A contractor that lays cable along rough routes needs a radio-controlled tracked flatbed carrier to bring conveying gear and drums to places where no truck can drive. The operator walks beside it. The contractor runs its machines itself and repairs them in its own yard, so worn parts must come off with hand tools and be replaceable from ordinary trade stock.

It works in rain, mud and dust, far from mains power. Petrol is on site for other machines, and the yard has 48 V chargers. Loads are lashed down with the crew's own hooked straps. A load's whole weight may rest on one foot of 200 x 200 mm. The crew step on the deck's corners and front, and steady themselves on whatever stands on it. If the radio signal or the electronics fail, the carrier must stop, and stay where it is on a slope.

The maker is a welding and sheet-metal shop with some machining. Its deburring tumbler takes pieces up to 300 mm long, and it has no brushing machine for longer ones.

| Target | Value |
|---|---|
| Made per year | 100 |
| Payload | 500 kg |
| Top speed, level | 3 km/h |
| Slope climbed and held, laden | 30 % |
| Mean ground pressure, laden | at most 50 kPa |
| Ground clearance between the tracks | at least 90 mm |
| Length x width | at most 1450 x 950 mm |
| Height of the loading surface | at most 550 mm |
| Flat loading surface | at least 450 x 650 mm |
| Own mass | at most 350 kg |
| Working day without mains | 8 h, refuelled on site |
| Supply voltage | 48 V |
| One foot on corners and front | 1 kN |
| Hand push on anything on the deck | 200 N |

## Design

**What 500 kg on a 30 % slope asks**

I plan for 250 kg of own mass, so 750 kg laden, or 7.36 kN. On soft ground I assume a rolling drag of 10 % of the weight. The slope (16.7 degrees) then asks 7.36 x (0.287 + 0.096) = 2.8 kN from two tracks; level ground asks 0.74 kN.

Two tracks, 150 wide with 648 on the ground, give 7360 / (2 x 150 x 648) = 38 kPa. 

**Where the power comes from**

Level travel at 3 km/h takes 740 N x 0.84 m/s = 620 W at the tracks, or about 1 kW from the supply. Eight hours on batteries alone would need some 21 blocks of 12 V, 32 Ah. At 9.7 kg each they bring the vehicle to about 390 kg, over the limit. I use four in series, 1.5 kWh, and a bought petrol generator that gives up to 35 A. It carries level travel, and the batteries fill in on climbs.

The generator's feet stand 252 above the ground and its tank ends at 648. A deck above it would break the 550 limit. It therefore rises through the rear of the deck under a hood, and the load stands ahead of it. The batteries lie low between the tracks.

**Turning two sprockets in 440 mm**

Steering is by a speed difference between the tracks, so each has its own motor. An eight-tooth sprocket on 72 mm pitch has a pitch radius of 91.7 mm. The slope asks 2.82 kN / 2 x 0.0917 = 129 N m of each.

Motors in line with the sprockets lose: with its brake each is 256 long, and two need 512 between drive plates whose inner faces are 440 apart, before any reducer. A worm gearbox turns the motor lengthwise. A 1.5 kW motor gives 4.8 N m x 40 x 0.74 = 142 N m. At 3500 rpm the track runs 3500 / 40 x 0.576 = 50 m/min, 3 km/h. A pivot turn needs an estimated 160 N m for seconds, against a peak of 220.

The brake is set to 1.8 N m. Holding the slope asks 97 N m at a sprocket; back through the worm, at about 0.65, that is 1.6 N m at the motor.

The sprocket overhangs its plate. A 6206 bearing sits 38 from the sprocket's middle and 142 from the gearbox's, so the gearbox takes only 38 / 142 = 0.27 of the pull. A 20 mm stay ties the two 10 mm drive plates together.

**Wheels that straddle the guide horns**

At walking pace I leave out springs. Each track has four stations of paired 124 mm wheels, with the horns between them. Sealed double-row 3204 bearings take the horns' side push. If one station carries half the vehicle, each wheel puts 1.84 kN about 12.5 mm outside the sleeve: 23 N m on a 20 mm axle, 29 MPa.

The idler's fork slides 50 mm behind an M16 screw. That tensions the track, and slackens it enough to lever it off.

**A frame of tube and plate**

At 100 a year, sawn S235 tube and laser-cut plate need no tooling of their own. Track beams are 80 x 40 x 3. Posts stand on 50 x 40 x 4 cross members, 88 mm in from the beams. The whole payload over one post gives 4905 x 88 / 7350 = 59 MPa.

The loading surface must lift off to free the batteries. A plain 4 mm cover over the 400 mm well, with the load on 200 x 200, reaches about 345 MPa in a strip 400 wide, close to S355's yield. A 40 x 40 x 3 rib welded beneath it rests on seats at the rails. The rib sees about 95 MPa, and the plate an estimated 180 MPa with 2 mm of sag. Cover and rib weigh 13.5 kg.

The strip ahead of the hood would have a free edge, and boots will land there, so it has the same rib: 1000 x 400 / 4 / 4860 = 21 MPa. The rib lies 17 in from the edge, to clear the generator's fan shroud; a boot's whole force along 100 mm of that edge gives 1000 x 17 / 150 = 113 MPa. Seats like the cover's would catch the generator's feet when it is lifted out, so the plate carries the rib's ends over the last 3 mm to the rails: 500 x 3 / 60 = 25 MPa.

The hood's front is open, and a load that slips back would reach the petrol tank. In an emergency stop of 2.8 kN while backing downhill it pushes with 2.8 x 500 / 750 = 1.9 kN, and with more when it strikes. A barred headboard therefore stands on the deck beam ahead of the hood: two more of the posts, 239 high, and between them three bars of 30 x 30 x 3 tube with gaps of 50 at most. The whole push on the middle of one bar gives 1900 x 380 / 4 / 2480 = 73 MPa. On the top bar it puts 1900 x 0.221 / 2 = 210 N m on each post's foot, about half of what I estimate the beam's 2.5 mm wall to stand.

Small cut pieces are tumbled. On the long guards, cover and plates a programmed 0.3 mm chamfer breaks the edges that hands meet.

**Pieces worth a die or a pattern**

Sixteen road wheels per vehicle make 1600 a year, enough for a forging die; they are C45, turned and zinc-plated. Idlers are cast in ductile iron. Sprockets are cast in 42CrMo4 with their teeth and hardened. Shafts, pins and housings are turned from C45. Tracks, gearboxes, motors, bearings, generator and switchgear are bought.

**Stopping without the processor**

The stop button sits on the control box's back, in series with the receiver's stop relay. Either one cuts the 12 V supply to the contactor coil, both brakes and the engine's ignition relay. Each driver draws 30 A at most, 60 together; whether the 63 A breaker and 70 A fuse carry that in warm, closed housings must be worked out from their curves.

Drivers, contactor and control board lie in a gasketed pan under the cover. Leads enter through sealed grommets. One conduit brings the box's leads through the deck, and cable eyes carry them forward.

**Building and mending it**

Beams are welded first, then joined and topped with the deck and its headboard; axle sleeves are reamed after welding. Wheels, drives and tracks follow, then tray, batteries, generator, electrics and covers.

In the yard, four M6 screws free the cover. A sprocket comes off after one M10 screw, once the track is off. A road wheel needs one nut and the six small screws of its pair's hub caps, since the axle's head must be held while the nut turns; changing a bearing takes a press, so a hand-screwed puller must go with each vehicle; the model doesn't have it yet. Sprockets, idlers, road wheels and carrier rollers wear but aren't trade stock, which misses the brief: before release they must give way to trade parts, unless the contractor accepts them from the maker alone. Until that is settled, no die or pattern is ordered.

**Check against the brief**

- Payload 500 kg on a 200 mm foot: to be tested. The rib sees 95 MPa, and a rail with the foot midway along it 4905 x (515/4 - 200/8) / 4860 = 105 MPa, but the plate's 180 is an estimate.
- Speed: to be tested. 3500 rpm give 3.02 km/h, but that is the motor's limit; its speed under the level's 1.2 N m must be asked of its maker.
- Slope: to be tested. The climb asks 129 N m against 142, at an estimated 2.2 km/h, and the hold 1.6 against 1.8 N m, but both rest on assumed drag and worm efficiency.
- Ground pressure: met, 38 kPa.
- Clearance: met, 106 mm under the front guard.
- Size: met, 1289 long over screw heads and about 820 wide over the hanging spare key.
- Loading surface: met, 474 high (477 at the screw heads) and 526 x 738, with 476 x 691 between the heads.
- Mass: met at the planned 250 kg. The pieces may add up to about 290 kg; the slope then asks 136 N m.
- Eight hours: level travel is within the generator's output; the whole day is to be tested.
- 48 V: met, with a charging socket on the box. Its fuse is 7.5 A, so the current and plug of the yard's chargers must be asked.
- Foot of 1 kN: corner plates met at 125 MPa and the strip ahead of the hood at 113, against S235's 235; service plate met at 126, against DC01's 140; the nose panel, an estimated 175 MPa, is to be tested.
- Hand push: to be tested. The control box's feet see 185 MPa, but its 1.5 mm walls and the hood aren't worked out.
- Stop on a fault: open. A lost signal opens the stop relay, but a hung processor doesn't; a watchdog contact must be added to the stop loop, then tested.
- Rain, mud and dust: open. The pan is gasketed, but the breaker's cut-out in the control box has an unsealed gap of 0.75 mm all round and needs a sealed flap, and the box's back needs a gasket.
- Volume: 100 a year suits these processes.

Some weak spots could still hurt someone. An emergency stop down the full slope takes an estimated 2.8 kN, and the tail lifts at about 3.2 kN with the load's centre 250 above the deck; a higher load needs a gentler slope. Laden, the carrier must back down slopes: the cover's middle lies 420 from the rear axles but only 228 from the front ones. A plate on the right side rail says so. It must also cap the load's height, still to be worked out for a load off centre. How hard a slipping load strikes the headboard isn't known, so every load must be lashed; hooks have 59 mm between side rail and track, but must reach round the rail's 40 mm; the size of the crew's hooks is still to be asked. The axle nuts have no room for a tab washer and rely on thread locker; that stays open until longer axles, grooved for its tab, and deeper hub caps make room for one.

The model that follows has the plate without that height, and still has the maker's own sprockets, idlers, road wheels and carrier rollers instead of trade parts. Next:
1. Work out the load's height for the plate, and test the headboard with a load that slips and the strip under a boot; release waits for them.
2. Add and try the puller, and settle the spares; release waits for these too.
3. Add the watchdog contact, the control box's flap and gasket and the axle nuts' tab washers, and work out the breaker and main fuse from their curves; release waits for these as well.

design.py (build123d, millimetres) builds the pieces and their assembly, and ends with product, the parts list, where each made piece names the folder of its shop programs. Its other words: bodies: what moves as one, the first standing still; joins: how the copies of a body hold; joints: a tree, each at 0 in the pose drawn; stops: copies that meet at the end of a range; couples: gears, screws, belts and cables; rolls: how it runs on the floor; cables: drawn only; order: each copy with the way it comes from, and how far; show: about six seconds of the product at work; along: threaded on before the wire is fixed; carries: the load of its use; yearly: how many are made in a year; spec: the ratings, loads, sizes and flows of such a product; drives: what moves each axis; tools: tool points with their payload. Part 1 of 4:

FILE: design.py
"""Radio-controlled tracked flatbed carrier: x forward from the deck's rear edge, y to the left, z up."""
from math import acos, atan2, cos, degrees, hypot, pi, radians, sin, sqrt, tan

from build123d import *


SIDES = (-1, 1)  # right, left
UP, DOWN, AHEAD, ASTERN, LEFT, RIGHT = (0, 0, 1), (0, 0, -1), (1, 0, 0), (-1, 0, 0), (0, 1, 0), (0, -1, 0)
STANDING = (Align.CENTER, Align.CENTER, Align.MIN)
CLEAR = {3: 3.4, 4: 4.5, 5: 5.5, 6: 6.6, 8: 9, 10: 11, 12: 12.5, 16: 17}
PITCH = {3: 0.5, 4: 0.7, 5: 0.8, 6: 1, 8: 1.25, 10: 1.5, 12: 1.75, 16: 2}
EDGE_BREAK = 0.3  # on the cut edges of guards, hood, plates and battery tray that a hand meets

# Deck
DECK_L, DECK_W, DECK_Z = 1265, 810, 470
TUBE_W, TUBE_H, TUBE_WALL, LIGHT_WALL, TUBE_R, VENT_D, CAP_T = 40, 80, 3, 2.5, 4, 4, 3
BAY_Y, UNDER_DECK = DECK_W / 2 - TUBE_W, DECK_Z - TUBE_W
DECK_BEAM_X, INNER_RAIL_Y = (405, 1000), 220
BAY_ENDS = [(TUBE_W, DECK_BEAM_X[0] - TUBE_H / 2), (DECK_BEAM_X[0] + TUBE_H / 2, DECK_BEAM_X[1] - TUBE_H / 2), (DECK_BEAM_X[1] + TUBE_H / 2, DECK_L - TUBE_W)]
REAR_BAY_L, MID_BAY_L, NOSE_BAY_L = (b - a for a, b in BAY_ENDS)
REAR_BAY_X, MID_BAY_X, NOSE_BAY_X = ((a + b) / 2 for a, b in BAY_ENDS)
WELL_W = 2 * INNER_RAIL_Y - TUBE_W
PANEL_T, PANEL_TOP, PANEL_W = 3, DECK_Z - 1, BAY_Y - INNER_RAIL_Y - TUBE_W / 2
PANEL_Y, PANEL_Z, FIT_UP = BAY_Y - PANEL_W / 2, PANEL_TOP - PANEL_T, 2  # the narrow panels have end play, and their width spaces the rails in the welding jig
COVER_L, COVER_W, COVER_T, TAB, TAB_T = 526, 738, 4, 28, 6
COVER_SCREWS = [(i * (MID_BAY_L - TAB) / 2, j * (BAY_Y - TAB / 2)) for i in SIDES for j in SIDES]
RIB_L, RIB_SEAT_T = WELL_W - 6, 8
SERVICE_X, SERVICE_L, SERVICE_W, LID_T = 1105, 118, 166, 2
SERVICE_SCREWS = [(i * 49, j * 71) for i in SIDES for j in SIDES]
RECEIVER_X, RECEIVER_Y, RECEIVER_SIZE, RECEIVER_SCREWS = 1189, 9, (48, 86, 24), [(0, -35.5), (0, 35.5)]
AERIAL_AT, AERIAL_D, AERIAL_STEM, AERIAL_H = (312, -270), 12, 14, 100
PAYLOAD_HOLE, PAYLOAD_HOLE_D = (1177, 167), 16
ENGINE_PANEL_X, ENGINE_PANEL_L, ENGINE_PANEL_W = 313, 114, 466
PANEL_RIB_X = ENGINE_PANEL_X - 20  # 10 clear of the generator's fan shroud
HEAD_BAR, HEAD_BAR_RISE = 30, (65, 143, 221)  # the hatch's handle swings past 8 behind the headboard's bars
SLOPE_PLATE_X = 300
ENGINE_PANEL_SCREWS = [(i * 35, j * INNER_RAIL_Y) for i in SIDES for j in SIDES]
RATING_X, RATING_Z, SERIAL_Z, SERIAL_RIVET_Y, RIVET_D, LABEL_T = 176, 434, 453, 31, 3.2, 0.8

# Undercarriage
TRACK_Y, BEAM_X0, BEAM_X1, BEAM_TOP = 318, 195, 1020, 191
BEAM_L, BEAM_Z = BEAM_X1 - BEAM_X0, BEAM_TOP - TUBE_H / 2
BEAM_NOSE, BEAM_TAIL = 24, (55, 34)
IDLER_SLOT_L, IDLER_SLOT_W, IDLER_SLOT_R = 58, 30, 8
POST_W, POST_X, POST_Y, CROSS_WALL = 50, (406, 995), 210, 4  # the front cross member clears the inner road wheels by 7
BAR_T, BAR_W, BAR_L = 10, 50, 776
BAR_R = 1  # the rolled corners of the roller bar's stock
BAR_TOP = BEAM_TOP + BAR_T

# Bearings (bore, outside, width, inner ring) and DIN 472 circlips (groove diameter, groove width, thickness)
B6202, B6204, B6206, B3204 = (15, 35, 11, 21.4), (20, 47, 14, 28.6), (30, 62, 16, 40.2), (20, 47, 20.6, 28.6)
CIRCLIP = {35: (37, 1.6, 1.5), 47: (49.5, 1.85, 1.75), 62: (65, 2.15, 2)}
SEAT_GRIP, SEAT_PLAY = 0.012, 0.01  # M7 seats for outer rings, g6 for inner rings that stand; all bearings are sealed, 2RS

# Road wheels; sizes along the axle count from the track's middle
WHEEL_R, WHEEL_Z, WHEEL_X = 62, 96, [283 + 216 * k for k in range(4)]
WHEEL_BACK, WHEEL_FLOOR, WHEEL_FACE, WHEEL_RIM, HUB_R, HUB_FACE, WHEEL_LIP_D, FORGE_DRAFT = 28, 34, 57, 4, 32.5, 55, 41, 5
WHEEL_CLOCK = (0, 105, 90, 25)
HUB_CAP_T, HUB_SCREW_R, HUB_TAP, HUB_DRILL = 3, 28, 9, 11
BRACKET_W, BRACKET_T, BRACKET_TOP = 50, 6, 151
SLEEVE_D, SLEEVE_COLLAR_D, SLEEVE_HALF, SLEEVE_BORE = 27, 30, 30, 20.03
WHEEL_CLAMP = SLEEVE_HALF + B3204[2]
AXLE_SEAT, AXLE_AF, AXLE_THREAD, AXLE_PITCH, RELIEF_W = 48, 24, 17, 1, 2
AXLE_ROOT_D, AXLE_NUT_H = 15.4, 5
AXLE_HALF, CAP_RECESS = WHEEL_CLAMP + AXLE_NUT_H, 1.5

# Track 150 x 72 x 37
TRACK_W, TRACK_PITCH, TRACK_LINKS, CARCASS, TRACK_EDGE, TRACK_LAND = 150, 72, 37, 16, 6, 58
LUG_H, HORN_H, WINDOW_L, WINDOW_W, FIRST_CORE, TRACK_BOW_R = 18, 20, 44, 26, 47, 600
SIPES, EDGE_GROOVES = (33, 45, 57), (-7, 0, 7)

# Sprocket and drive; sizes along the shaft count from the vehicle's middle
SPROCKET_X, AXIS_Z, TEETH, ROOT_R, TIP_R, TOOTH_W = 1148, 215, 8, 82, 104, 22
PITCH_R = TEETH * TRACK_PITCH / (2 * pi)
SPROCKET_CLOCK = degrees((FIRST_CORE - TRACK_PITCH / 2) / PITCH_R)
SPROCKET_HUB_R, SPROCKET_IN, SPROCKET_OUT, END_WASHER_T = 30, -18, 38, 5
DRIVE_PLATE_Y, DRIVE_PLATE_T, DRIVE_PLATE_LOW = 220, 10, 140
DRIVE_FACE = DRIVE_PLATE_Y + DRIVE_PLATE_T
SHAFT_D, SHAFT_IN_D, SHAFT_COLLAR_D, SHAFT_PLAY, END_TAP, END_DRILL = 30, 25, 36, 0.02, 24, 29
SHAFT_Y0, SHAFT_COLLAR_Y, BEARING_Y, SHAFT_Y1 = 84, 194, 272, TRACK_Y + SPROCKET_OUT - 1
KEY_W, KEY_H, KEY_L, KEY_SEAT, KEY_RISE, KEY_Y = 8, 7, 45, 4, 3.3, (150, 327)  # DIN 6885 A
HOUSING_SPIGOT_D, HOUSING_FLANGE_D, HOUSING_D, HOUSING_LIP_D, HOUSING_SCREW_R = 72, 112, 76, 44, 46
HOUSING_Y0, HOUSING_FLANGE_T, HOUSING_Y1, SEAL = 215, 12, 298, (38, 52, 7)
RECESS_D, RECESS_DEEP, PILOT_PLAY = 115, 6, 0.03  # the gearbox flange's centring recess
SEAL_Y = HOUSING_Y1 - 3 - SEAL[2]
RATIO, WORM_RISE, GEARBOX_FACE, GEARBOX_INPUT, GEARBOX_BOLT_R, GEARBOX_HALF = 40, 63, 82, 95, 75, 53  # size 063 with output flange
GEARBOX_Y = DRIVE_PLATE_Y - GEARBOX_FACE
MOTOR_SIZE, MOTOR_L, MOTOR_SPIGOT_D, MOTOR_SCREW_R, MOTOR_SHAFT_D, FLANGE_T, BRAKE_L = 90, 220, 80, 50, 19, 10, 36
MOTOR_X, MOTOR_Z = SPROCKET_X - GEARBOX_INPUT, AXIS_Z + WORM_RISE
STAY_AT, STAY_D = (86, 57), 20  # ties the drive plates against the pull of the overhung sprockets

# Idler and tensioner
IDLER_X, IDLER_R, IDLER_W, IDLER_RIM_R, IDLER_WEB, IDLER_HUB_R, IDLER_HUB_W = 128, 80, 24, 71, 10, 30, 38
IDLER_HOLES, IDLER_HOLE_D, IDLER_HOLE_R = 6, 18, 50
GUIDE_X0, GUIDE_X1, GUIDE_T, TENSION_PLATE_T, TRAVEL = 145, 261, 3, 8, 40
FORK_X0, FORK_X1, FORK_T, FORK_H, FORK_LEG, FORK_HALF, YOKE_T, YOKE_H = 102, GUIDE_X1 - TRAVEL, 4, 72.8, 34, 20.6, 10, 44
COLLAR_D, TENSION_SCREW_L, TAKE_UP = 27, 110, 10  # 6 N m on the screw tension the track to 1 kN
GUSSET_X, GUSSET_H = 203, 25

# Carrier roller; sizes along the pin count from the vehicle's middle
ROLLER_X, ROLLER_Z, ROLLER_R, ROLLER_Y0, ROLLER_W, ROLLER_LIP, ROLLER_LIP_D = 627, 264, 32, 346, 29, 2.5, 29
UPRIGHT_Y, UPRIGHT_T, UPRIGHT_W = 377, 8, 44
ROLLER_SEAT_Y = ROLLER_Y0 + ROLLER_LIP
PIN_AF, PIN_HEAD, PIN_L, ROLLER_SPACER_D = 18, 4, 28, 21  # the pin ends short of the upright, so that its bolt clamps the inner rings
ROLLER_SPACER_L = UPRIGHT_Y - ROLLER_SEAT_Y - 2 * B6202[2]

# Guards: four facets, each with its length and its rows of slots
GUARD_T, GUARD_FACETS, GUARD_BENDS = 2.5, (84, 75, 74, 66), (10, 8, 15)
GUARD_ROWS = ((70.5,), (13.5, 37.5, 61.5), (14, 37, 60), (16, 39))
GUARD_SLOT, GUARD_SLOT_PITCH, GUARD_WAIST, GUARD_NOTCH, GUARD_WING = (40, 14), 63.5, 238, 45, 36
REAR_GUARD_Z, FRONT_GUARD_Z, GUARD_BOLT_Y, GUARD_BOLTS = 434, 392, 222, ((0, 21), (2, 43))
EXHAUST_Y, EXHAUST_WINDOW, LUG, LUG_T = 102, (88, 54), 30, 10

# Hood and hatch
HOOD_L, HOOD_W, HOOD_H, HOOD_CHAMFER, HOOD_TOP_END, HOOD_T, SEAM = 252, 406, 206, 30, 245, 2, 0.2
HOOD_FOOT_L, HOOD_FOOT_W, HOOD_SCREW_X, HOOD_NOTCH_END, HOOD_NOTCH_H = 94, 38, 50, 202, 16
VENT_ROWS, VENT_PITCH, VENT_TOP, VENT_X, VENT_SLOT = 7, 19.5, 160, (60, 177), (86, 11)
ARCH_Y, ARCH_SPAN, ARCH_RISE, ARCH_W, ARCH_TOP = 103, 168, 31, 8, 158.5
ANGLE_X, ANGLE_L, ANGLE_FOOT, ANGLE_H, ANGLE_T, ANGLE_SCREW = 170, 148, 37, 30, 2, 56
ANGLE_Y = HOOD_W / 2 - HOOD_T - ANGLE_T
HATCH_X, HATCH_L, HATCH_W, HATCH_R, HATCH_GAP = 141, 150, 168, 15, 2
FILLER_L, FILLER_W, MAGNET_D, MAGNET_X = 100, 128, 15, -66  # the shut hatch lies on its magnet alone
HOOD_TOP = DECK_Z + HOOD_H
HATCH_TOP = HOOD_TOP + HATCH_GAP + LID_T
HINGE_X, HINGE_R, HINGE_L, HINGE_LEAF, HATCH_SWING = 222, 3, 50, 20, 198
HINGE_Z = HATCH_TOP + HINGE_R
HANDLE_X, HANDLE_W, HANDLE_T = 86, 22, 1.5

# Control box; its panel parts count from the middle of its face
BOX_X, BOX_FACE, BOX_L, BOX_H, BOX_DEEP, BOX_T, BACK_T = 176.5, -361, 195, 164, 68, 1.5, 2
BOX_Z, BOX_BACK = PANEL_TOP + BOX_H / 2, BOX_FACE + BOX_DEEP
METER_AT, METER_CUT, KEY_AT, KEY_SWITCH_D, BREAKER_AT, BREAKER_W, BREAKER_NOSE, BREAKER_H = (-48, 4.5), (45.5, 26.5), (0, 4.5), 28, (54.5, 9), 36, 45, 80
METER_PLAY = 0.4  # room for the powder coat in the cut-out
STOP_AT, STOP_D, STOP_STROKE, STOP_BARREL, STOP_BLOCK = (-60, 52), 22, 5, 21, (30, 40, 48)  # on the back, in sight from behind and clear of the load
FUSE_BLOCK_AT, FUSE_WAY, FUSE_ROW, FUSE_POST_H = (-55, -15), 12, 11, 22
GLAND_AT, GLAND_D, INLET_AT, INLET_D, RAIL_SCREW = (54.5, -56), 25, (-77, -60), 19, 26
BOX_LUG, BOX_LUG_T, BOX_FOOT, BOX_FOOT_Y = 18, 4, 26, (-320, -306)
BOX_LUGS = [(i * 24, j * (BOX_H / 2 - BOX_T - BOX_LUG / 2)) for i in SIDES for j in SIDES]
BOX_FEET = [(BOX_X + i * (BOX_L + BOX_FOOT) / 2, y) for i, y in zip(SIDES, BOX_FOOT_Y)]
KEY_BEZEL, KEY_EYE, KEY_ROLL, KEY_TURN, BARREL_D, RING_R = 4, 33, -45, 45, 12, 8
CONDUIT_D, CONDUIT_ROOT, CONDUIT_BORE, CONDUIT_RIB, CONDUIT_AT, CONDUIT_HOLE = 18.5, 15.7, 14.3, 4.5, (324, -335), 22
CONDUIT_WAY = [(235, -232, 511), (254, -224, 550), (293, -236, 588), (332, -260, 615), (356, -279, 628), (381, -300, 628), (395, -317, 605), (388, -326, 575), (362, -331, 546), (335, -333, 519)]

# Generator, batteries and electrics
CRADLE_T, CRADLE_LOW, BEARER_W, BEARER_TOP = 6, 195, 40, 222
ENGINE_X, MOUNT_X, MOUNT_Y, MOUNT_H, MOUNT_STUD, ENGINE_FOOT_T, CRANK_RISE = 205, 75, 165, 30, 20, 6, 103
CRANKCASE_L, CRANKCASE_W, CHARGER_T, CHARGER_RISE = 176, 120, 32, 66
CHARGER_X = (CRANKCASE_L + CHARGER_T) / 2
ENGINE_Z = BEARER_TOP + MOUNT_H
MOUNTS = [(i * MOUNT_X, j * MOUNT_Y) for i in SIDES for j in SIDES]
TANK_X, TANK_Z, TANK_SIZE = 149, 526, (178, 280, 122)
BATTERY_X, BATTERY_SIZE, BATTERY_POST_X, BATTERY_POST_H = 588, (267, 77, 170), 110, 8
BATTERY_Y = [BATTERY_SIZE[1] * (k - 1.5) for k in range(4)]
TRAY_L, TRAY_W, TRAY_H, TRAY_T, TIE_Y, TRAY_SCREW_X, TIE_L = 281, 322, 40, 2.5, 170, (475, ROLLER_X), 210
CLAMP_W, CLAMP_T, PAD_T, CUSHION = 40, 8, 4, (30, 110, 5)
BATTERY_TOP = BAR_TOP + TRAY_T + BATTERY_SIZE[2]
SENSOR_LUG_T, SENSOR_REACH, SENSOR_PLUG = 3, 28, (-15, 8)
SHELF_X, SHELF_L, SHELF_Z, SHELF_H, SHELF_SCREW, SHELF_HOLE_X, GROMMET_D, GROMMET_GRIP = 842, 230, 370, 90, 85, 756, 32, 1.6
SHELF_LID_T, GASKET_T, GASKET_SQUEEZE, GASKET_W, SHELF_LUG_Y = 3, 3, 1, 20, 145
SHELF_LID_Z = SHELF_Z + SHELF_H + GASKET_T - GASKET_SQUEEZE
SHELF_TOP, RAIL_Z = SHELF_Z + TRAY_T, DECK_Z - TUBE_W / 2
DRIVER_X, CONTACTOR_AT, FUSE_AT, BUS_AT, CONVERTER_AT, BOARD_AT, EAR_T = 868, (790, 0), (790, -62), (790, 62), (900, -50), (897, 38), 4
DRIVER_EARS, EARS = [(i * 75, j * 36) for i in SIDES for j in SIDES], [(-37, 0), (37, 0)]
UNIT_SCREWS = [(DRIVER_X + x, s * GEARBOX_Y + y) for s in SIDES for x, y in DRIVER_EARS] + [(u + x, v + y) for u, v in (CONTACTOR_AT, FUSE_AT, BUS_AT, CONVERTER_AT) for x, y in EARS]
BOARD_L, BOARD_W, BOARD_T, STANDOFF_H, STANDOFF_D = 104, 80, 1.6, 10, 4.2
BOARD_SCREWS = [(i * 47, j * 35) for i in SIDES for j in SIDES]
BOARD_PLUGS = {"supply": (20, -32), "stop": (2, -32), "contactor": (-14, -33), "right brake": (-30, -33), "left brake": (-30, 33),
               "generator": (-14, 33), "left driver": (5, 33), "right driver": (45, -10), "receiver": (27, 33)}
EYE_Z, EYE_W, EYE_X, GENERATOR_EYE_Y, BUNDLE_Y, RADIO_LEAD_Z = 402, 48, 600, 160, 172, 410

# Cable diameters, and each cable's lane (across, across, diameter) in its bundle; the lanes lie twice as far apart in a seal
POWER_D, PHASE_D, HALL_D, PAIR_D, COAX_D, WIRE_D, SPREAD = 6, 10, 5, 4, 3, 2.5, 2
BOX_LANES = {"line": (-3.2, 0, POWER_D), "load": (3.2, 0, POWER_D), "key": (-1.4, 4.6, WIRE_D), "minus": (1.4, 4.6, WIRE_D), "stop": (0, -4.3, PAIR_D)}
GENERATOR_LANES, SENSOR_LANE = {"plus": (-3.2, 0, POWER_D), "minus": (3.2, 0, POWER_D), "control": (0, 4.3, PAIR_D)}, (0, -4.3, PAIR_D)
MOTOR_LANES = {"phases": (0, 0, PHASE_D), "hall": (0, 5, HALL_D), "brake": (0, -5, PAIR_D)}

# Standard fasteners: head diameter or width across flats, head height, key
SOCKET_HEAD = {6: (10, 6, 5), 8: (13, 8, 6), 10: (16, 10, 8), 12: (18, 12, 10)}
BUTTON_HEAD = {3: (5.7, 1.65, 2), 4: (7.6, 2.2, 2.5), 5: (9.5, 2.75, 3), 6: (10.5, 3.3, 4)}
HEX_HEAD = {4: (7, 2.8), 8: (13, 5.3), 10: (16, 6.4), 12: (18, 7.5), 16: (24, 10)}
WASHER = {6: (6.4, 12, 1.6), 8: (8.4, 16, 1.6), 10: (10.5, 20, 2), 12: (13, 37, 3)}
NUT_16_H, NYLON_NUT = 14.8, {4: (3.2, 1.8), 8: (6.8, 2.4), 10: (8.4, 3)}
RIVET_NUT_D = {4: 6, 5: 7, 6: 9, 8: 11}
# The axle nuts, the tie rods' feet and every screw that has no nylon-insert nut or lock nut are set with medium-strength thread locker.


# ---------------------------------------------------------------- sketches and features that many pieces use

def R(size):
    return fillet, size


def C(size):
    return chamfer, size


def outline(*corners):
    """A sketch through corners (u, v); a third entry R(..) or C(..) rounds or chamfers that corner."""
    points = [c[:2] for c in corners]
    clockwise = sum(a[0] * b[1] - a[1] * b[0] for a, b in zip(points, points[1:] + points[:1])) < 0
    with BuildSketch() as sketch:
        Polygon(*(points[::-1] if clockwise else points), align=None)
        for u, v, (feature, size) in (c for c in corners if len(c) == 3):
            feature(sketch.vertices().sort_by_distance((u, v, 0))[0], size)
    return sketch.sketch


def symmetric(*corners):
    """An outline from its half on the +u side."""
    return outline(*corners, *[(-c[0], *c[1:]) for c in reversed(corners)])


def turn(*corners, mode=Mode.ADD):
    """Revolves corners (radius, z) about z."""
    revolve(Plane.XZ * outline(*corners), Axis.Z, mode=mode)


def pad(sketch, plane, depth, mode=Mode.ADD):
    extrude(plane * sketch, depth, dir=plane.z_dir, mode=mode)


def pins(points, d, z0, z1, plane=Plane.XY, mode=Mode.ADD):
    with BuildSketch() as sketch:
        with Locations(*points):
            Circle(d / 2)
    pad(sketch.sketch, plane.offset(z0), z1 - z0, mode)


def holes(points, d, z0, z1, plane=Plane.XY):
    pins(points, d, z0, z1, plane, Mode.SUBTRACT)


def blocks(points, length, width, z0, z1, radius=0, plane=Plane.XY, mode=Mode.ADD):
    with BuildSketch() as sketch:
        with Locations(*points):
            RectangleRounded(length, width, radius) if radius else Rectangle(length, width)
    pad(sketch.sketch, plane.offset(z0), z1 - z0, mode)


def slots(points, length, width, depth, plane, rotation=0):
    with BuildSketch() as sketch:
        with Locations(*points):
            SlotOverall(length, width, rotation=rotation)
    pad(sketch.sketch, plane, depth, Mode.SUBTRACT)


def hexagon(flats, z0, z1, mode=Mode.ADD):
    with BuildSketch() as sketch:
        RegularPolygon(flats / 2, 6, major_radius=False)
    pad(sketch.sketch, Plane.XY.offset(z0), z1 - z0, mode)


def circle_of(radius, count, start=0):
    return [(radius * cos(radians(start + 360 * k / count)), radius * sin(radians(start + 360 * k / count))) for k in range(count)]


MIDDLE = [(0, 0)]


def past_bend(plane, reach, angle, t):
    """Sheet lies from 0 to t above a plane and runs along its y. Gives the plane that follows a bend at y = reach, of inside radius t."""
    pivot = 2 * t if angle > 0 else -t
    return Plane(plane.location * Pos(0, reach, pivot) * Rot(angle, 0, 0) * Pos(0, 0, -pivot))


def bend(plane, reach, u0, u1, angle, t):
    """Adds that bend from u0 to u1, and gives the next flange's plane."""
    end = Plane(plane.location * Pos(0, reach, 0) * Rot(90, 0, 0)) * outline((u0, 0), (u1, 0), (u1, t), (u0, t))
    pivot = plane.from_local_coords((0, reach, 2 * t if angle > 0 else -t))
    revolve(end, Axis(pivot, plane.x_dir * (1 if angle > 0 else -1)), abs(angle))
    return past_bend(plane, reach, angle, t)


def flange(plane, reach, width, length, angle, t):
    """A bend and the plain flange after it."""
    after = bend(plane, reach, -width / 2, width / 2, angle, t)
    blocks([(0, length / 2)], width, length, 0, t, plane=after)
    return after


def heading(angle, z=0):
    """A level plane whose y points that many degrees left of +y."""
    return Plane(Pos(0, 0, z) * Rot(0, 0, angle))


def folded_box(length, width, depth, t, angle):
    """A floor with its outer face on z = 0, and four walls folded up (90) or down (-90)."""
    long, wide, deep, z = length / 2 - 2 * t, width / 2 - 2 * t, depth - 2 * t, 0 if angle > 0 else -t
    blocks(MIDDLE, 2 * long, 2 * wide, z, z + t)
    for way, reach, half in ((0, wide, long), (180, wide, long), (90, long, wide), (270, long, wide)):
        plane = bend(heading(way, z), reach, 0.5 - half, half - 0.5, angle, t)
        blocks([(0, deep / 2)], 2 * (half + t - SEAM), deep, 0, t, plane=plane)


def tube(width, height, length, wall=LIGHT_WALL, vented=True):
    """Box section along x, about the origin, with a vent for welding in its underside."""
    blocks(MIDDLE, width, height, -length / 2, length / 2, TUBE_R, Plane.YZ)
    blocks(MIDDLE, width - 2 * wall, height - 2 * wall, -length / 2, length / 2, TUBE_R - wall, Plane.YZ, Mode.SUBTRACT)
    if vented:
        holes(MIDDLE, VENT_D, -height / 2, 0)


def facing(point, way, clock=0):
    """Puts a piece's z along way; its x stays forward, or points up if way is lengthwise."""
    return Plane(point, x_dir=UP if way[0] else AHEAD, z_dir=way).location * Rot(0, 0, clock)


def across(x, y, z, side, clock=0):
    """On that side of the vehicle, with z pointing outward."""
    return facing((x, side * y, z), (0, side, 0), -side * clock)


# ---------------------------------------------------------------- deck

def make_side_rail():
    with BuildPart() as rail:
        tube(TUBE_W, TUBE_H, DECK_L - 2 * CAP_T)
    return rail.part


def make_rail_cap():
    with BuildPart() as cap:
        blocks(MIDDLE, TUBE_H, TUBE_W, 0, CAP_T, TUBE_R)
    return cap.part


def make_front_rail():
    with BuildPart() as rail:
        tube(TUBE_W, TUBE_H, 2 * BAY_Y)
    return rail.part


EDGE_Z = DECK_Z - TUBE_H / 2
REAR_RAIL_NUTS = [(s * GUARD_BOLT_Y, REAR_GUARD_Z - GUARD_BOLTS[0][1] - EDGE_Z) for s in SIDES]
SERIAL_RIVETS = [(s * SERIAL_RIVET_Y, SERIAL_Z - EDGE_Z) for s in SIDES]


def make_rear_rail():
    with BuildPart() as rail:
        tube(TUBE_W, TUBE_H, 2 * BAY_Y)
        holes(REAR_RAIL_NUTS, RIVET_NUT_D[8], 0, TUBE_W / 2, Plane.XZ)
        holes(SERIAL_RIVETS, RIVET_D, 0, TUBE_W / 2, Plane.XZ)
    return rail.part


def make_deck_beam():
    with BuildPart() as beam:
        tube(TUBE_H, TUBE_W, 2 * BAY_Y)
    return beam.part


HOOD_SCREWS_X = (HOOD_SCREW_X, ANGLE_X - ANGLE_SCREW, ANGLE_X + ANGLE_SCREW)
HOOD_RAIL_NUTS = [(x - REAR_BAY_X, 0) for x in (*HOOD_SCREWS_X, *(ENGINE_PANEL_X + u for u, _ in ENGINE_PANEL_SCREWS[::2]))]
MID_RAIL_NUTS = [(SHELF_X + s * SHELF_SCREW - MID_BAY_X, 0) for s in SIDES]


def make_hood_rail():
    with BuildPart() as rail:
        tube(TUBE_W, TUBE_W, REAR_BAY_L, TUBE_WALL, vented=False)
        holes(HOOD_RAIL_NUTS, RIVET_NUT_D[6], 0, TUBE_W / 2)
    return rail.part


def make_middle_rail():
    with BuildPart() as rail:
        tube(TUBE_W, TUBE_W, MID_BAY_L, TUBE_WALL, vented=False)
        holes(MID_RAIL_NUTS, RIVET_NUT_D[6], 0, TUBE_W / 2)
    return rail.part


def make_nose_rail():
    with BuildPart() as rail:
        tube(TUBE_W, TUBE_W, NOSE_BAY_L, TUBE_WALL)
    return rail.part


def make_rear_panel():
    with BuildPart() as panel:
        Box(REAR_BAY_L - FIT_UP, PANEL_W, PANEL_T, align=STANDING)
    return panel.part


BOX_PANEL_NUTS = [(x - REAR_BAY_X, y + PANEL_Y) for x, y in BOX_FEET]


def make_box_panel():
    with BuildPart() as panel:
        Box(REAR_BAY_L - FIT_UP, PANEL_W, PANEL_T, align=STANDING)
        holes(BOX_PANEL_NUTS, RIVET_NUT_D[5], 0, PANEL_T)
        holes([(CONDUIT_AT[0] - REAR_BAY_X, CONDUIT_AT[1] + PANEL_Y)], CONDUIT_HOLE, 0, PANEL_T)
        holes([(AERIAL_AT[0] - REAR_BAY_X, AERIAL_AT[1] + PANEL_Y)], AERIAL_D + 0.3, 0, PANEL_T)
    return panel.part


def make_corner_panel():
    with BuildPart() as panel:
        Box(NOSE_BAY_L - FIT_UP, PANEL_W, PANEL_T, align=STANDING)
    return panel.part


NOSE_NUTS = [(SERVICE_X - NOSE_BAY_X + x, y) for x, y in SERVICE_SCREWS]


def make_nose_panel():  # fills its bay, and squares it in the welding jig
    with BuildPart() as panel:
        Box(NOSE_BAY_L, WELL_W, PANEL_T, align=STANDING)
        blocks([(SERVICE_X - NOSE_BAY_X, 0)], SERVICE_L - 36, SERVICE_W - 36, 0, PANEL_T, 10, mode=Mode.SUBTRACT)  # hand hole
        holes(NOSE_NUTS, RIVET_NUT_D[5], 0, PANEL_T)
        holes([(RECEIVER_X - NOSE_BAY_X + x, RECEIVER_Y + y) for x, y in RECEIVER_SCREWS], CLEAR[5], 0, PANEL_T)
        holes([(PAYLOAD_HOLE[0] - NOSE_BAY_X, PAYLOAD_HOLE[1])], PAYLOAD_HOLE_D, 0, PANEL_T)
    return panel.part


def make_service_plate():
    with BuildPart() as plate:
        blocks(MIDDLE, SERVICE_L, SERVICE_W, 0, LID_T, 3)
        holes(SERVICE_SCREWS, CLEAR[5], 0, LID_T)
    return plate.part


def make_deck_cover():
    with BuildPart() as cover:
        blocks(MIDDLE, COVER_L, COVER_W, 0, COVER_T, 2)
        holes(COVER_SCREWS, CLEAR[6], 0, COVER_T)
    return cover.part


def make_cover_rib():  # stitched under the cover, so that it lifts off with it and frees the batteries; a second one stiffens the engine panel
    with BuildPart() as rib:
        tube(TUBE_W, TUBE_W, RIB_L, TUBE_WALL, vented=False)
    return rib.part


def make_rib_seat():
    with BuildPart() as seat:
        blocks(MIDDLE, TUBE_W, TUBE_W, 0, RIB_SEAT_T, 3)
    return seat.part


def make_cover_tab():
    with BuildPart() as tab:
        Box(TAB, TAB, TAB_T, align=STANDING)
        holes(MIDDLE, 6, 0, TAB_T)
    return tab.part


def make_engine_panel():
    with BuildPart() as panel:
        blocks(MIDDLE, ENGINE_PANEL_L, ENGINE_PANEL_W, 0, PANEL_T, 3)
        slots(ENGINE_PANEL_SCREWS, CLEAR[6] + 2, CLEAR[6], PANEL_T, Plane.XY, 90)
    return panel.part


def make_rating_plate():
    with BuildPart() as plate:
        blocks(MIDDLE, 97, 58, 0, LABEL_T, 4)
    return plate.part


def make_slope_plate():  # engraved: laden, back down slopes
    with BuildPart() as plate:
        blocks(MIDDLE, 120, 58, 0, LABEL_T, 4)
    return plate.part


def make_serial_plate():
    with BuildPart() as plate:
        blocks(MIDDLE, 20, 76, 0, LABEL_T, 7)
        holes([(0, s * SERIAL_RIVET_Y) for s in SIDES], CLEAR[3], 0, LABEL_T)
    return plate.part


def make_cable_eye():
    half, top = EYE_W / 2, UNDER_DECK - EYE_Z
    with BuildPart() as eye:
        pad(symmetric((half, -half, R(20)), (half, top)), Plane.XY, TRAY_T)
        holes(MIDDLE, GROMMET_D, 0, TRAY_T)
    return eye.part


# ---------------------------------------------------------------- guards

REAR_GUARD_AT, FRONT_GUARD_AT = Pos(0, 0, REAR_GUARD_Z), Pos(DECK_L, 0, FRONT_GUARD_Z) * Rot(0, 0, 180)
GUARD_PLANES = [Plane((0, 0, 0), x_dir=LEFT, z_dir=ASTERN)]
for _length, _angle in zip(GUARD_FACETS, GUARD_BENDS):
    GUARD_PLANES.append(past_bend(GUARD_PLANES[-1], _length, -_angle, GUARD_T))


def guard_sheet(skipped=()):
    """The folded, slotted sheet of both guards; skipped: columns left out of the third facet."""
    wide, (top, upper, lower, chin) = DECK_W / 2, GUARD_FACETS
    shapes = [symmetric((BAY_Y, 0, R(2)), (BAY_Y, GUARD_NOTCH, R(2)), (wide, GUARD_NOTCH, R(3)), (wide, top)),
              symmetric((wide, 0), (wide, GUARD_WING, R(3)), (GUARD_WAIST, GUARD_WING, R(25)), (GUARD_WAIST, upper)),
              symmetric((GUARD_WAIST, 0), (GUARD_WAIST, lower)),
              symmetric((GUARD_WAIST, 0), (GUARD_WAIST, chin, R(5)))]
    for k, (plane, shape) in enumerate(zip(GUARD_PLANES, shapes)):
        pad(shape, plane, GUARD_T)
        if k < len(GUARD_BENDS):
            half = GUARD_WAIST if k else wide
            bend(plane, GUARD_FACETS[k], -half, half, -GUARD_BENDS[k], GUARD_T)
    for k, plane in enumerate(GUARD_PLANES):
        reach = {row: 6 if k == 0 or k == 1 and row < GUARD_WING else 3 for row in GUARD_ROWS[k]}
        slots([(n * GUARD_SLOT_PITCH, row) for row, last in reach.items() for n in range(-last, last + 1) if k != 2 or n not in skipped], *GUARD_SLOT, GUARD_T, plane)
    for k, row in GUARD_BOLTS:
        holes([(s * GUARD_BOLT_Y, row) for s in SIDES], CLEAR[8] + 1, 0, GUARD_T, GUARD_PLANES[k])


def make_rear_guard():
    with BuildPart() as guard:
        guard_sheet(skipped=(1, 2))
        slots([(EXHAUST_Y, GUARD_ROWS[2][1] + 2)], *EXHAUST_WINDOW, GUARD_T, GUARD_PLANES[2])
        slots([(EXHAUST_Y - 62, GUARD_ROWS[2][1] - 5)], 40, 10, GUARD_T, GUARD_PLANES[2], 90)
    return guard.part


def make_front_guard():
    with BuildPart() as guard:
        guard_sheet()
    return guard.part


def make_guard_lug():
    with BuildPart() as lug:
        blocks(MIDDLE, LUG, LUG, 0, LUG_T, 3)
        holes(MIDDLE, 8, 0, LUG_T)
    return lug.part


def on_guard(guard, bolt, side, rise):
    """The place of a guard's bolt, so far out from the sheet's inner face."""
    facet, row = GUARD_BOLTS[bolt]
    return guard * GUARD_PLANES[facet].location * Pos(side * GUARD_BOLT_Y, row, rise)


def lug_seat(guard, bolt, x, z):
    """The edge of a side plate under a guard lug, downward, with a notch for the bolt's tip; from the plate's origin at x, z."""
    steps = [(-LUG / 2 - 2, 0), (-6, 0), (-6, -10), (6, -10), (6, 0), (LUG / 2 + 2, 0)]
    points = [(on_guard(guard, bolt, 0, -LUG_T) * Pos(0, along, depth)).position for along, depth in steps]
    return [(p.X - x, p.Z - z) for p in points]


# ---------------------------------------------------------------- undercarriage

def make_post():
    with BuildPart() as post:
        tube(POST_W, TUBE_W, UNDER_DECK - BEAM_TOP, TUBE_WALL)
    return post.part


def make_post_cap():  # closes the headboard's posts
    with BuildPart() as cap:
        blocks(MIDDLE, POST_W, TUBE_W, 0, CAP_T, TUBE_R)
    return cap.part


def make_headboard_bar():
    with BuildPart() as bar:
        tube(HEAD_BAR, HEAD_BAR, 2 * POST_Y - TUBE_W, TUBE_WALL)
    return bar.part


def make_cross_member():
    with BuildPart() as member:
        tube(POST_W, TUBE_W, 2 * TRACK_Y - TUBE_W, CROSS_WALL)
    return member.part


def make_track_beam():
    end, low = BEAM_L / 2, -TUBE_H / 2
    with BuildPart() as beam:
        tube(TUBE_W, TUBE_H, BEAM_L, TUBE_WALL, vented=False)
        pad(outline((end, low), (end, low + BEAM_NOSE), (end - BEAM_NOSE, low)), Plane.XZ.offset(-TUBE_W / 2), TUBE_W, Mode.SUBTRACT)
        pad(outline((-end, low), (BEAM_TAIL[0] - end, low), (-end, low + BEAM_TAIL[1])), Plane.XZ.offset(-TUBE_W / 2), TUBE_W, Mode.SUBTRACT)
        blocks([(-end, 0)], 2 * IDLER_SLOT_L, IDLER_SLOT_W, 0, TUBE_H / 2, IDLER_SLOT_R, mode=Mode.SUBTRACT)
    return beam.part


def make_beam_cap():
    plane, upright = Plane((0, 0, 0), x_dir=RIGHT, z_dir=AHEAD), TUBE_H - BEAM_NOSE
    with BuildPart() as cap:
        pad(symmetric((TUBE_W / 2, 0, R(TUBE_R)), (TUBE_W / 2, upright)), plane, CAP_T)
        flange(plane, upright, TUBE_W, 31, -45, CAP_T)
    return cap.part


def make_wheel_bracket():
    with BuildPart() as bracket:
        blocks([(0, (BRACKET_TOP - WHEEL_Z) / 2)], BRACKET_W, BRACKET_TOP - WHEEL_Z, 0, BRACKET_T)
        pins(MIDDLE, BRACKET_W, 0, BRACKET_T)
        holes(MIDDLE, SLEEVE_D + 0.3, 0, BRACKET_T)
    return bracket.part


def bush(outside, bore, z0, z1, edge=0.5):
    turn((bore / 2, z0, C(edge)), (outside / 2, z0, C(edge)), (outside / 2, z1, C(edge)), (bore / 2, z1, C(edge)))


def make_axle_sleeve():  # its collar lies between the brackets and against the beam
    with BuildPart() as sleeve:
        turn((SLEEVE_BORE / 2, 0), (SLEEVE_COLLAR_D / 2, 0), (SLEEVE_COLLAR_D / 2, TUBE_W / 2), (SLEEVE_D / 2, TUBE_W / 2), (SLEEVE_D / 2, SLEEVE_HALF, C(0.5)), (SLEEVE_BORE / 2, SLEEVE_HALF, C(0.5)))
        mirror(about=Plane.XY)
    return sleeve.part


ROLLER_BAR_TAPS = [(0, s * TIE_Y) for s in SIDES]


def make_roller_bar():
    with BuildPart() as bar:
        Box(BAR_W, BAR_L, BAR_T, align=STANDING)
        fillet(bar.edges().filter_by(Axis.Y), BAR_R)
        holes(ROLLER_BAR_TAPS, 8, 0, BAR_T)
    return bar.part


def make_roller_upright():
    with BuildPart() as upright:
        blocks([(0, (BAR_TOP - ROLLER_Z) / 2)], UPRIGHT_W, ROLLER_Z - BAR_TOP, 0, UPRIGHT_T)
        pins(MIDDLE, UPRIGHT_W, 0, UPRIGHT_T)
        holes(MIDDLE, CLEAR[10], 0, UPRIGHT_T)
    return upright.part


HOUSING_SCREWS, GEARBOX_BOLTS, MOTOR_SCREWS = circle_of(HOUSING_SCREW_R, 4), circle_of(GEARBOX_BOLT_R, 4, 45), circle_of(MOTOR_SCREW_R, 4, 45)


def make_drive_plate():
    rear, step = POST_X[1] + POST_W / 2 - SPROCKET_X, DECK_L - TUBE_W - SPROCKET_X
    top, shoulder, low = UNDER_DECK - AXIS_Z, DECK_Z - TUBE_H - AXIS_Z, DRIVE_PLATE_LOW - AXIS_Z
    upper, lower = (lug_seat(FRONT_GUARD_AT, bolt, SPROCKET_X, AXIS_Z) for bolt in (0, 1))
    front = upper[0][0]
    with BuildPart() as plate:
        pad(outline((rear, low, R(5)), (rear, top), (step, top), (step, shoulder), (front, shoulder), *upper[1:], (front - 1, STAY_AT[1]), *lower, (56, low)), Plane.XY, DRIVE_PLATE_T)
        blocks([(-22, 140)], 140, 84, 0, DRIVE_PLATE_T, 20, mode=Mode.SUBTRACT)
        holes(MIDDLE, HOUSING_SPIGOT_D, 0, DRIVE_PLATE_T)
        chamfer(plate.edges().filter_by(GeomType.CIRCLE).filter_by(lambda e: abs(e.radius - HOUSING_SPIGOT_D / 2) < 0.01).sort_by(Axis.Z)[-1], 0.5)
        holes(HOUSING_SCREWS, 8, 0, DRIVE_PLATE_T)
        holes([*GEARBOX_BOLTS, STAY_AT], CLEAR[10], 0, DRIVE_PLATE_T)
    return plate.part


def tapped_end(z):
    """A blind M10 hole down the axis, from the end face at z."""
    holes(MIDDLE, 10, z - END_TAP, z)
    holes(MIDDLE, 10 - PITCH[10], z - END_DRILL, z)


def make_drive_stay():
    with BuildPart() as stay:
        Cylinder(STAY_D / 2, DRIVE_PLATE_Y, align=STANDING)
        tapped_end(DRIVE_PLATE_Y)
        mirror(about=Plane.XY)
    return stay.part


def make_cradle_plate():
    rear, front, top = TUBE_W - ENGINE_X, POST_X[0] - POST_W / 2 - ENGINE_X, UNDER_DECK - CRADLE_LOW
    with BuildPart() as plate:
        pad(outline((front, 0), (front, top), (rear, top), (rear, 110), *lug_seat(REAR_GUARD_AT, 1, ENGINE_X, CRADLE_LOW), (rear + 20, 0)), Plane.XY, CRADLE_T)
        blocks([(2, top / 2 + 8)], 260, top - 66, 0, CRADLE_T, 25, mode=Mode.SUBTRACT)
    return plate.part


ENGINE_BEARER_TAPS = [(0, s * MOUNT_Y) for s in SIDES]


def make_engine_bearer():
    with BuildPart() as bearer:
        Box(BEARER_W, 2 * GUARD_BOLT_Y - CRADLE_T, BAR_T, align=STANDING)
        holes(ENGINE_BEARER_TAPS, 8, 0, BAR_T)
    return bearer.part


TRAY_BEARER_X0 = POST_X[0] - 10
TRAY_BEARER_TAPS = [(x - TRAY_BEARER_X0, 0) for x in (TRAY_SCREW_X[0], BATTERY_X)]


def make_tray_bearer():
    with BuildPart() as bearer:
        Box(ROLLER_X - BAR_W / 2 - TRAY_BEARER_X0, 30, BAR_T, align=(Align.MIN, Align.CENTER, Align.MIN))
        holes(TRAY_BEARER_TAPS, 8, 0, BAR_T)
    return bearer.part


# ---------------------------------------------------------------- road wheels and carrier rollers

HUB_SCREWS = circle_of(HUB_SCREW_R, 3)


def wheel_dish(top):
    """The forged hollow between rim and hub, from the rim inward, up to those two heights (at the rim, at the hub)."""
    lean, rim = tan(radians(FORGE_DRAFT)), WHEEL_R - WHEEL_RIM
    return [(rim + lean * (top[0] - WHEEL_FACE), top[0]), (rim - lean * (WHEEL_FACE - WHEEL_FLOOR), WHEEL_FLOOR, R(3)),
            (HUB_R + lean * (HUB_FACE - WHEEL_FLOOR), WHEEL_FLOOR, R(3)), (HUB_R - lean * (top[1] - HUB_FACE), top[1])]


def make_road_wheel():
    seat = (B3204[1] - SEAT_GRIP) / 2  # 3204 seat: its two ball rows take the guide horns' side push
    with BuildPart() as wheel:
        turn((WHEEL_LIP_D / 2, WHEEL_BACK), (WHEEL_R, WHEEL_BACK, C(1)), (WHEEL_R, WHEEL_FACE, C(1)), *wheel_dish((WHEEL_FACE, HUB_FACE)),
             (seat, HUB_FACE, C(0.5)), (seat, SLEEVE_HALF), (WHEEL_LIP_D / 2, SLEEVE_HALF))
        holes(HUB_SCREWS, 3, HUB_FACE - HUB_TAP, HUB_FACE)
        holes(HUB_SCREWS, 3 - PITCH[3], HUB_FACE - HUB_DRILL, HUB_FACE)
    return wheel.part


CAP_SPIGOT_L = HUB_FACE - WHEEL_CLAMP - 0.1


def make_hub_cap():
    spigot = B3204[1] / 2 - 0.1  # keeps the outer ring in its seat
    with BuildPart() as cap:
        turn((0, CAP_RECESS), (WHEEL_LIP_D / 2, CAP_RECESS), (WHEEL_LIP_D / 2, -CAP_SPIGOT_L), (spigot, -CAP_SPIGOT_L, C(0.5)), (spigot, 0), (HUB_R, 0), (HUB_R, HUB_CAP_T, C(0.5)), (0, HUB_CAP_T))
        holes(HUB_SCREWS, CLEAR[3], 0, HUB_CAP_T)
    return cap.part


def make_wheel_axle():  # its head places it and takes a socket while the nut is tightened
    seat, thread, root = (B3204[0] - SEAT_PLAY) / 2, AXLE_THREAD / 2, AXLE_ROOT_D / 2
    with BuildPart() as axle:
        hexagon(AXLE_AF, -AXLE_HALF, -WHEEL_CLAMP)
        turn((0, -WHEEL_CLAMP), (seat, -WHEEL_CLAMP), (seat, AXLE_SEAT, C(0.5)), (root, AXLE_SEAT), (root, AXLE_SEAT + RELIEF_W), (thread, AXLE_SEAT + RELIEF_W),
             (thread, AXLE_HALF, C(0.7)), (0, AXLE_HALF))
    return axle.part


def make_axle_nut():
    with BuildPart() as nut:
        turn((AXLE_THREAD / 2, 0), (12, 0), (14, 1), (14, AXLE_NUT_H), (AXLE_THREAD / 2, AXLE_NUT_H))
        blocks(circle_of(14, 4), 4, 4, 0, AXLE_NUT_H, mode=Mode.SUBTRACT)
    return nut.part


def circlip_seat(bore, floor, length, mouth):
    """Corners of a bearing seat from its mouth, past the circlip groove, down to its shoulder."""
    seat, (groove_d, groove_w, _) = (bore - SEAT_GRIP) / 2, CIRCLIP[bore]
    way = 1 if mouth > floor else -1
    near, far = floor + way * length, floor + way * (length + groove_w)
    return [(seat, mouth, C(0.5)), (seat, far), (groove_d / 2, far), (groove_d / 2, near), (seat, near), (seat, floor)]


def make_carrier_roller():
    with BuildPart() as roller:  # two 6202 side by side
        turn((ROLLER_LIP_D / 2, 0), (ROLLER_R, 0, C(1.5)), (ROLLER_R, ROLLER_W, C(1.5)), *circlip_seat(B6202[1], ROLLER_LIP, 2 * B6202[2], ROLLER_W), (ROLLER_LIP_D / 2, ROLLER_LIP))
    return roller.part


def make_roller_pin():
    seat = (B6202[0] - SEAT_PLAY) / 2
    with BuildPart() as pin:
        hexagon(PIN_AF, -PIN_HEAD, 0)
        turn((0, 0), (seat, 0), (seat, PIN_L, C(0.5)), (0, PIN_L))
        holes(MIDDLE, 10, -PIN_HEAD, PIN_L)
    return pin.part


def make_roller_spacer():
    with BuildPart() as spacer:
        bush(ROLLER_SPACER_D, B6202[0] + 0.1, 0, ROLLER_SPACER_L, 0.3)
    return spacer.part


# ---------------------------------------------------------------- idler and tensioner

def channel(length, height, leg, t):
    """A folded channel along x: its web on z = 0, its legs up."""
    blocks(MIDDLE, length, height - 4 * t, 0, t)
    for angle in (0, 180):
        flange(heading(angle), height / 2 - 2 * t, length, leg - 2 * t, 90, t)


def make_tension_housing():
    with BuildPart() as housing:
        channel(GUIDE_X1 - GUIDE_X0, TUBE_H, TUBE_W, GUIDE_T)
    return housing.part


def make_tension_plate():
    notch, wide, high = TUBE_W / 2 + 0.2, 1.5 * TUBE_W, TUBE_H / 2
    with BuildPart() as plate:
        pad(symmetric((notch, BEAM_TOP - AXIS_Z), (notch, -high), (wide, -high, R(2 * GUIDE_T)), (wide, high, R(2 * GUIDE_T))), Plane.XY, TENSION_PLATE_T)
        holes(MIDDLE, CLEAR[16], 0, TENSION_PLATE_T)
    return plate.part


def make_housing_gusset():
    reach = TUBE_W - 2 * GUIDE_T
    with BuildPart() as gusset:
        pad(outline((0, 0), (reach, 0), (reach, -6), (6, -GUSSET_H), (0, -GUSSET_H)), Plane.XY, TENSION_PLATE_T)
    return gusset.part


FORK_X = (FORK_X0 + FORK_X1) / 2


def make_fork_arm():
    with BuildPart() as arm:
        channel(FORK_X1 - FORK_X0, FORK_H, FORK_LEG, FORK_T)
        holes([(IDLER_X - FORK_X, 0)], CLEAR[12], 0, FORK_T)
    return arm.part


def make_fork_yoke():
    with BuildPart() as yoke:
        Box(YOKE_H, 2 * FORK_HALF, YOKE_T, align=STANDING)
    return yoke.part


def idler_dish(side, stock=0):
    """The cast hollow in one face, from the rim inward; stock: what the casting has on its rim and hub faces."""
    lean, web, rim, hub = tan(radians(5)), IDLER_WEB / 2, IDLER_W / 2, IDLER_HUB_W / 2
    return [(IDLER_RIM_R + lean * stock, side * (rim + stock)), (IDLER_RIM_R - lean * (rim - web), side * web, R(4)),
            (IDLER_HUB_R + lean * (hub - web), side * web, R(4)), (IDLER_HUB_R - lean * stock, side * (hub + stock))]


def make_idler():
    with BuildPart() as idler:  # two 6204 side by side
        turn((WHEEL_LIP_D / 2, -IDLER_HUB_W / 2), *idler_dish(-1)[::-1], (IDLER_R, -IDLER_W / 2, C(2)), (IDLER_R, IDLER_W / 2, C(2)), *idler_dish(1),
             *circlip_seat(B6204[1], -B6204[2], 2 * B6204[2], IDLER_HUB_W / 2), (WHEEL_LIP_D / 2, -B6204[2]))
        holes(circle_of(IDLER_HOLE_R, IDLER_HOLES), IDLER_HOLE_D, -IDLER_WEB, IDLER_WEB)
    return idler.part


def make_idler_axle():
    seat = (B6204[0] - SEAT_PLAY) / 2
    with BuildPart() as axle:  # tapped M12 right through
        turn((6, -FORK_HALF), (COLLAR_D / 2, -FORK_HALF, C(0.5)), (COLLAR_D / 2, -B6204[2]), (seat, -B6204[2]), (seat, FORK_HALF - 0.3, C(0.5)), (6, FORK_HALF - 0.3))
    return axle.part


def make_idler_spacer():
    with BuildPart() as spacer:
        bush(COLLAR_D, B6204[0] + 0.1, 0, FORK_HALF - B6204[2], 0.3)
    return spacer.part

# ---------------------------------------------------------------- drive

def sprocket_tooth(inset):
    """A tooth's outline along +x; inset gives the casting its draft."""
    root, tip = 17 - inset, 6 - inset
    with BuildSketch() as tooth:
        with BuildLine():
            Polyline((ROOT_R - 3, root), (ROOT_R - 9, root), (ROOT_R - 9, -root), (ROOT_R - 3, -root))
            RadiusArc((ROOT_R - 3, -root), (TIP_R - inset, -tip), -60)
            Line((TIP_R - inset, -tip), (TIP_R - inset, tip))
            RadiusArc((TIP_R - inset, tip), (ROOT_R - 3, root), -60)
        make_face()
    return tooth.sketch


def sprocket_casting(stock=0):
    """Hub, web, rim and teeth, drafted from the middle plane; stock: on the hub's faces."""
    half, web, lean = TOOTH_W / 2, 7, tan(radians(2))
    low, high = SPROCKET_IN - stock, SPROCKET_OUT + stock
    turn((0, low), (SPROCKET_HUB_R - lean * stock, low), (SPROCKET_HUB_R - lean * (SPROCKET_IN + web), -web, R(5)), (ROOT_R - 18, -web, R(4)), (ROOT_R - 14, -half),
         (ROOT_R - 0.4, -half), (ROOT_R, 0), (ROOT_R - 0.4, half),
         (ROOT_R - 14, half), (ROOT_R - 18, web, R(4)), (SPROCKET_HUB_R + lean * (SPROCKET_OUT - web), web, R(5)), (SPROCKET_HUB_R - lean * stock, high), (0, high))
    tooth = loft([Pos(0, 0, z) * sprocket_tooth(inset) for z, inset in ((-half, 0.5), (0, 0), (half, 0.5))], ruled=True, mode=Mode.PRIVATE)
    with PolarLocations(0, TEETH):
        add(tooth)


def keyway(bore, z0, z1, width=KEY_W, rise=KEY_RISE):
    blocks([((bore / 2 + rise) / 2, 0)], bore / 2 + rise, width, z0, z1, mode=Mode.SUBTRACT)


def make_sprocket():
    bore = SHAFT_D / 2  # 30 H7 with a DIN 6885 keyway
    with BuildPart() as sprocket:
        sprocket_casting()
        turn((0, SPROCKET_IN), (bore + 1, SPROCKET_IN), (bore, SPROCKET_IN + 1), (bore, SPROCKET_OUT - 1), (bore + 1, SPROCKET_OUT), (0, SPROCKET_OUT), mode=Mode.SUBTRACT)
        keyway(SHAFT_D, SPROCKET_IN, SPROCKET_OUT)
    return sprocket.part


def make_end_washer():
    with BuildPart() as washer:
        Cylinder(SPROCKET_HUB_R, END_WASHER_T, align=STANDING)
        holes(MIDDLE, CLEAR[10], 0, END_WASHER_T)
    return washer.part


def make_drive_shaft():
    inner, outer, seat_end = (SHAFT_IN_D - SHAFT_PLAY) / 2, (SHAFT_D - SHAFT_PLAY) / 2, BEARING_Y + B6206[2] - 1
    with BuildPart() as shaft:
        turn((0, SHAFT_Y0), (inner, SHAFT_Y0, C(1)), (inner, SHAFT_COLLAR_Y + 1), (SHAFT_COLLAR_D / 2, SHAFT_COLLAR_Y + 1, C(1)), (SHAFT_COLLAR_D / 2, BEARING_Y),
             (SHAFT_D / 2 + 0.005, BEARING_Y, R(0.8)), (SHAFT_D / 2 + 0.005, seat_end),  # 6206 seat, k5
             (outer, seat_end + 1), (outer, SHAFT_Y1, C(1)), (0, SHAFT_Y1))
        for y, d in zip(KEY_Y, (SHAFT_IN_D, SHAFT_D)):
            slots([(0, y)], KEY_L, KEY_W, KEY_SEAT + 1, Plane.YZ.offset(d / 2 - KEY_SEAT), 90)
        tapped_end(SHAFT_Y1)
    return shaft.part


def make_bearing_housing():  # it reaches out to the sprocket, so that the gearbox bears only 0.27 of the track's pull
    spigot, collar, shoulder, relief = (HOUSING_SPIGOT_D - PILOT_PLAY) / 2, DRIVE_FACE + HOUSING_FLANGE_T, BEARING_Y + B6206[2], B6206[1] / 2 + 1
    with BuildPart() as housing:  # seats for a 6206 and a 38 x 52 x 7 lip seal
        turn((relief, HOUSING_Y0, C(0.5)), (relief, BEARING_Y - 6), *circlip_seat(B6206[1], shoulder, B6206[2], BEARING_Y - 6),
             (SEAL[1] / 2, shoulder, C(0.5)), (SEAL[1] / 2, SEAL_Y + SEAL[2]), (HOUSING_LIP_D / 2, SEAL_Y + SEAL[2]),
             (HOUSING_LIP_D / 2, HOUSING_Y1), (HOUSING_D / 2, HOUSING_Y1, C(1)), (HOUSING_D / 2, collar), (HOUSING_FLANGE_D / 2, collar, C(0.5)),
             (HOUSING_FLANGE_D / 2, DRIVE_FACE, C(0.5)), (spigot, DRIVE_FACE), (spigot, HOUSING_Y0, C(1)))
        holes(HOUSING_SCREWS, CLEAR[8], DRIVE_FACE, collar)
    return housing.part


RING_T = RECESS_DEEP - 0.2


def make_centring_ring():  # centres the gearbox on the bearing housing's spigot
    with BuildPart() as ring:
        bush(RECESS_D - PILOT_PLAY, HOUSING_SPIGOT_D, 0, RING_T)
    return ring.part


def make_seal_sleeve():
    with BuildPart() as sleeve:
        bush(SEAL[0], SHAFT_D + 0.1, 0, TRACK_Y + SPROCKET_IN - BEARING_Y - B6206[2])
    return sleeve.part


def make_gearbox_case():
    worm = [(0, WORM_RISE)]
    with BuildPart() as case:
        pins(MIDDLE, 136, -38, 38, Plane.XZ)
        fillet(case.edges().filter_by(GeomType.CIRCLE), 8)
        pins(MIDDLE, 96, -GEARBOX_HALF, GEARBOX_HALF, Plane.XZ)
        pins(worm, 70, FLANGE_T - GEARBOX_INPUT, 68, Plane.YZ)
        blocks([(0, y) for y in (-24, -12, 0, 12, 24)], 120, 3, WORM_RISE, WORM_RISE + 39)  # cooling fins
        blocks(worm, MOTOR_SIZE, MOTOR_SIZE, -GEARBOX_INPUT, FLANGE_T - GEARBOX_INPUT, 8, Plane.YZ)
        holes(worm, MOTOR_SPIGOT_D, -GEARBOX_INPUT, 4 - GEARBOX_INPUT, Plane.YZ)
        holes([(y, WORM_RISE + z) for y, z in MOTOR_SCREWS], 6, -GEARBOX_INPUT, FLANGE_T - GEARBOX_INPUT, Plane.YZ)
        holes(MIDDLE, 120, -24, 24, Plane.XZ)
        holes(MIDDLE, 40.05, -GEARBOX_HALF, GEARBOX_HALF, Plane.XZ)
        holes(worm, 50, -40, 40, Plane.YZ)
        holes(worm, 30.05, -GEARBOX_INPUT, 60, Plane.YZ)
    return case.part


def make_gearbox_flange():
    back = GEARBOX_FACE - FLANGE_T
    with BuildPart() as mount:
        blocks(MIDDLE, 142, 142, back, GEARBOX_FACE, 26)
        turn((0, GEARBOX_HALF), (48, GEARBOX_HALF), (62, back), (0, back))
        holes(MIDDLE, 70, GEARBOX_HALF, GEARBOX_FACE)
        holes(MIDDLE, RECESS_D, GEARBOX_FACE - RECESS_DEEP, GEARBOX_FACE)
        holes(GEARBOX_BOLTS, CLEAR[10], back, GEARBOX_FACE)
    return mount.part


def make_worm_wheel():
    half, bore = SHAFT_COLLAR_Y - GEARBOX_Y, SHAFT_IN_D / 2
    with BuildPart() as wheel:
        turn((bore, 0), (45.5, 0), (47, 12), (28, 12), (28, 23.95), (20, 23.95), (20, half), (bore, half, C(0.5)))
        mirror(about=Plane.XY)
        keyway(SHAFT_IN_D, -half, half)
    return wheel.part


def make_worm():
    with BuildPart() as worm:
        pins(MIDDLE, 30, 6, GEARBOX_INPUT + 59)
        pins(MIDDLE, 34, GEARBOX_INPUT - 39.95, GEARBOX_INPUT + 39.95)
        holes(MIDDLE, MOTOR_SHAFT_D, 6, 44)
        keyway(MOTOR_SHAFT_D, 6, 44, 6, 2.8)
    return worm.part
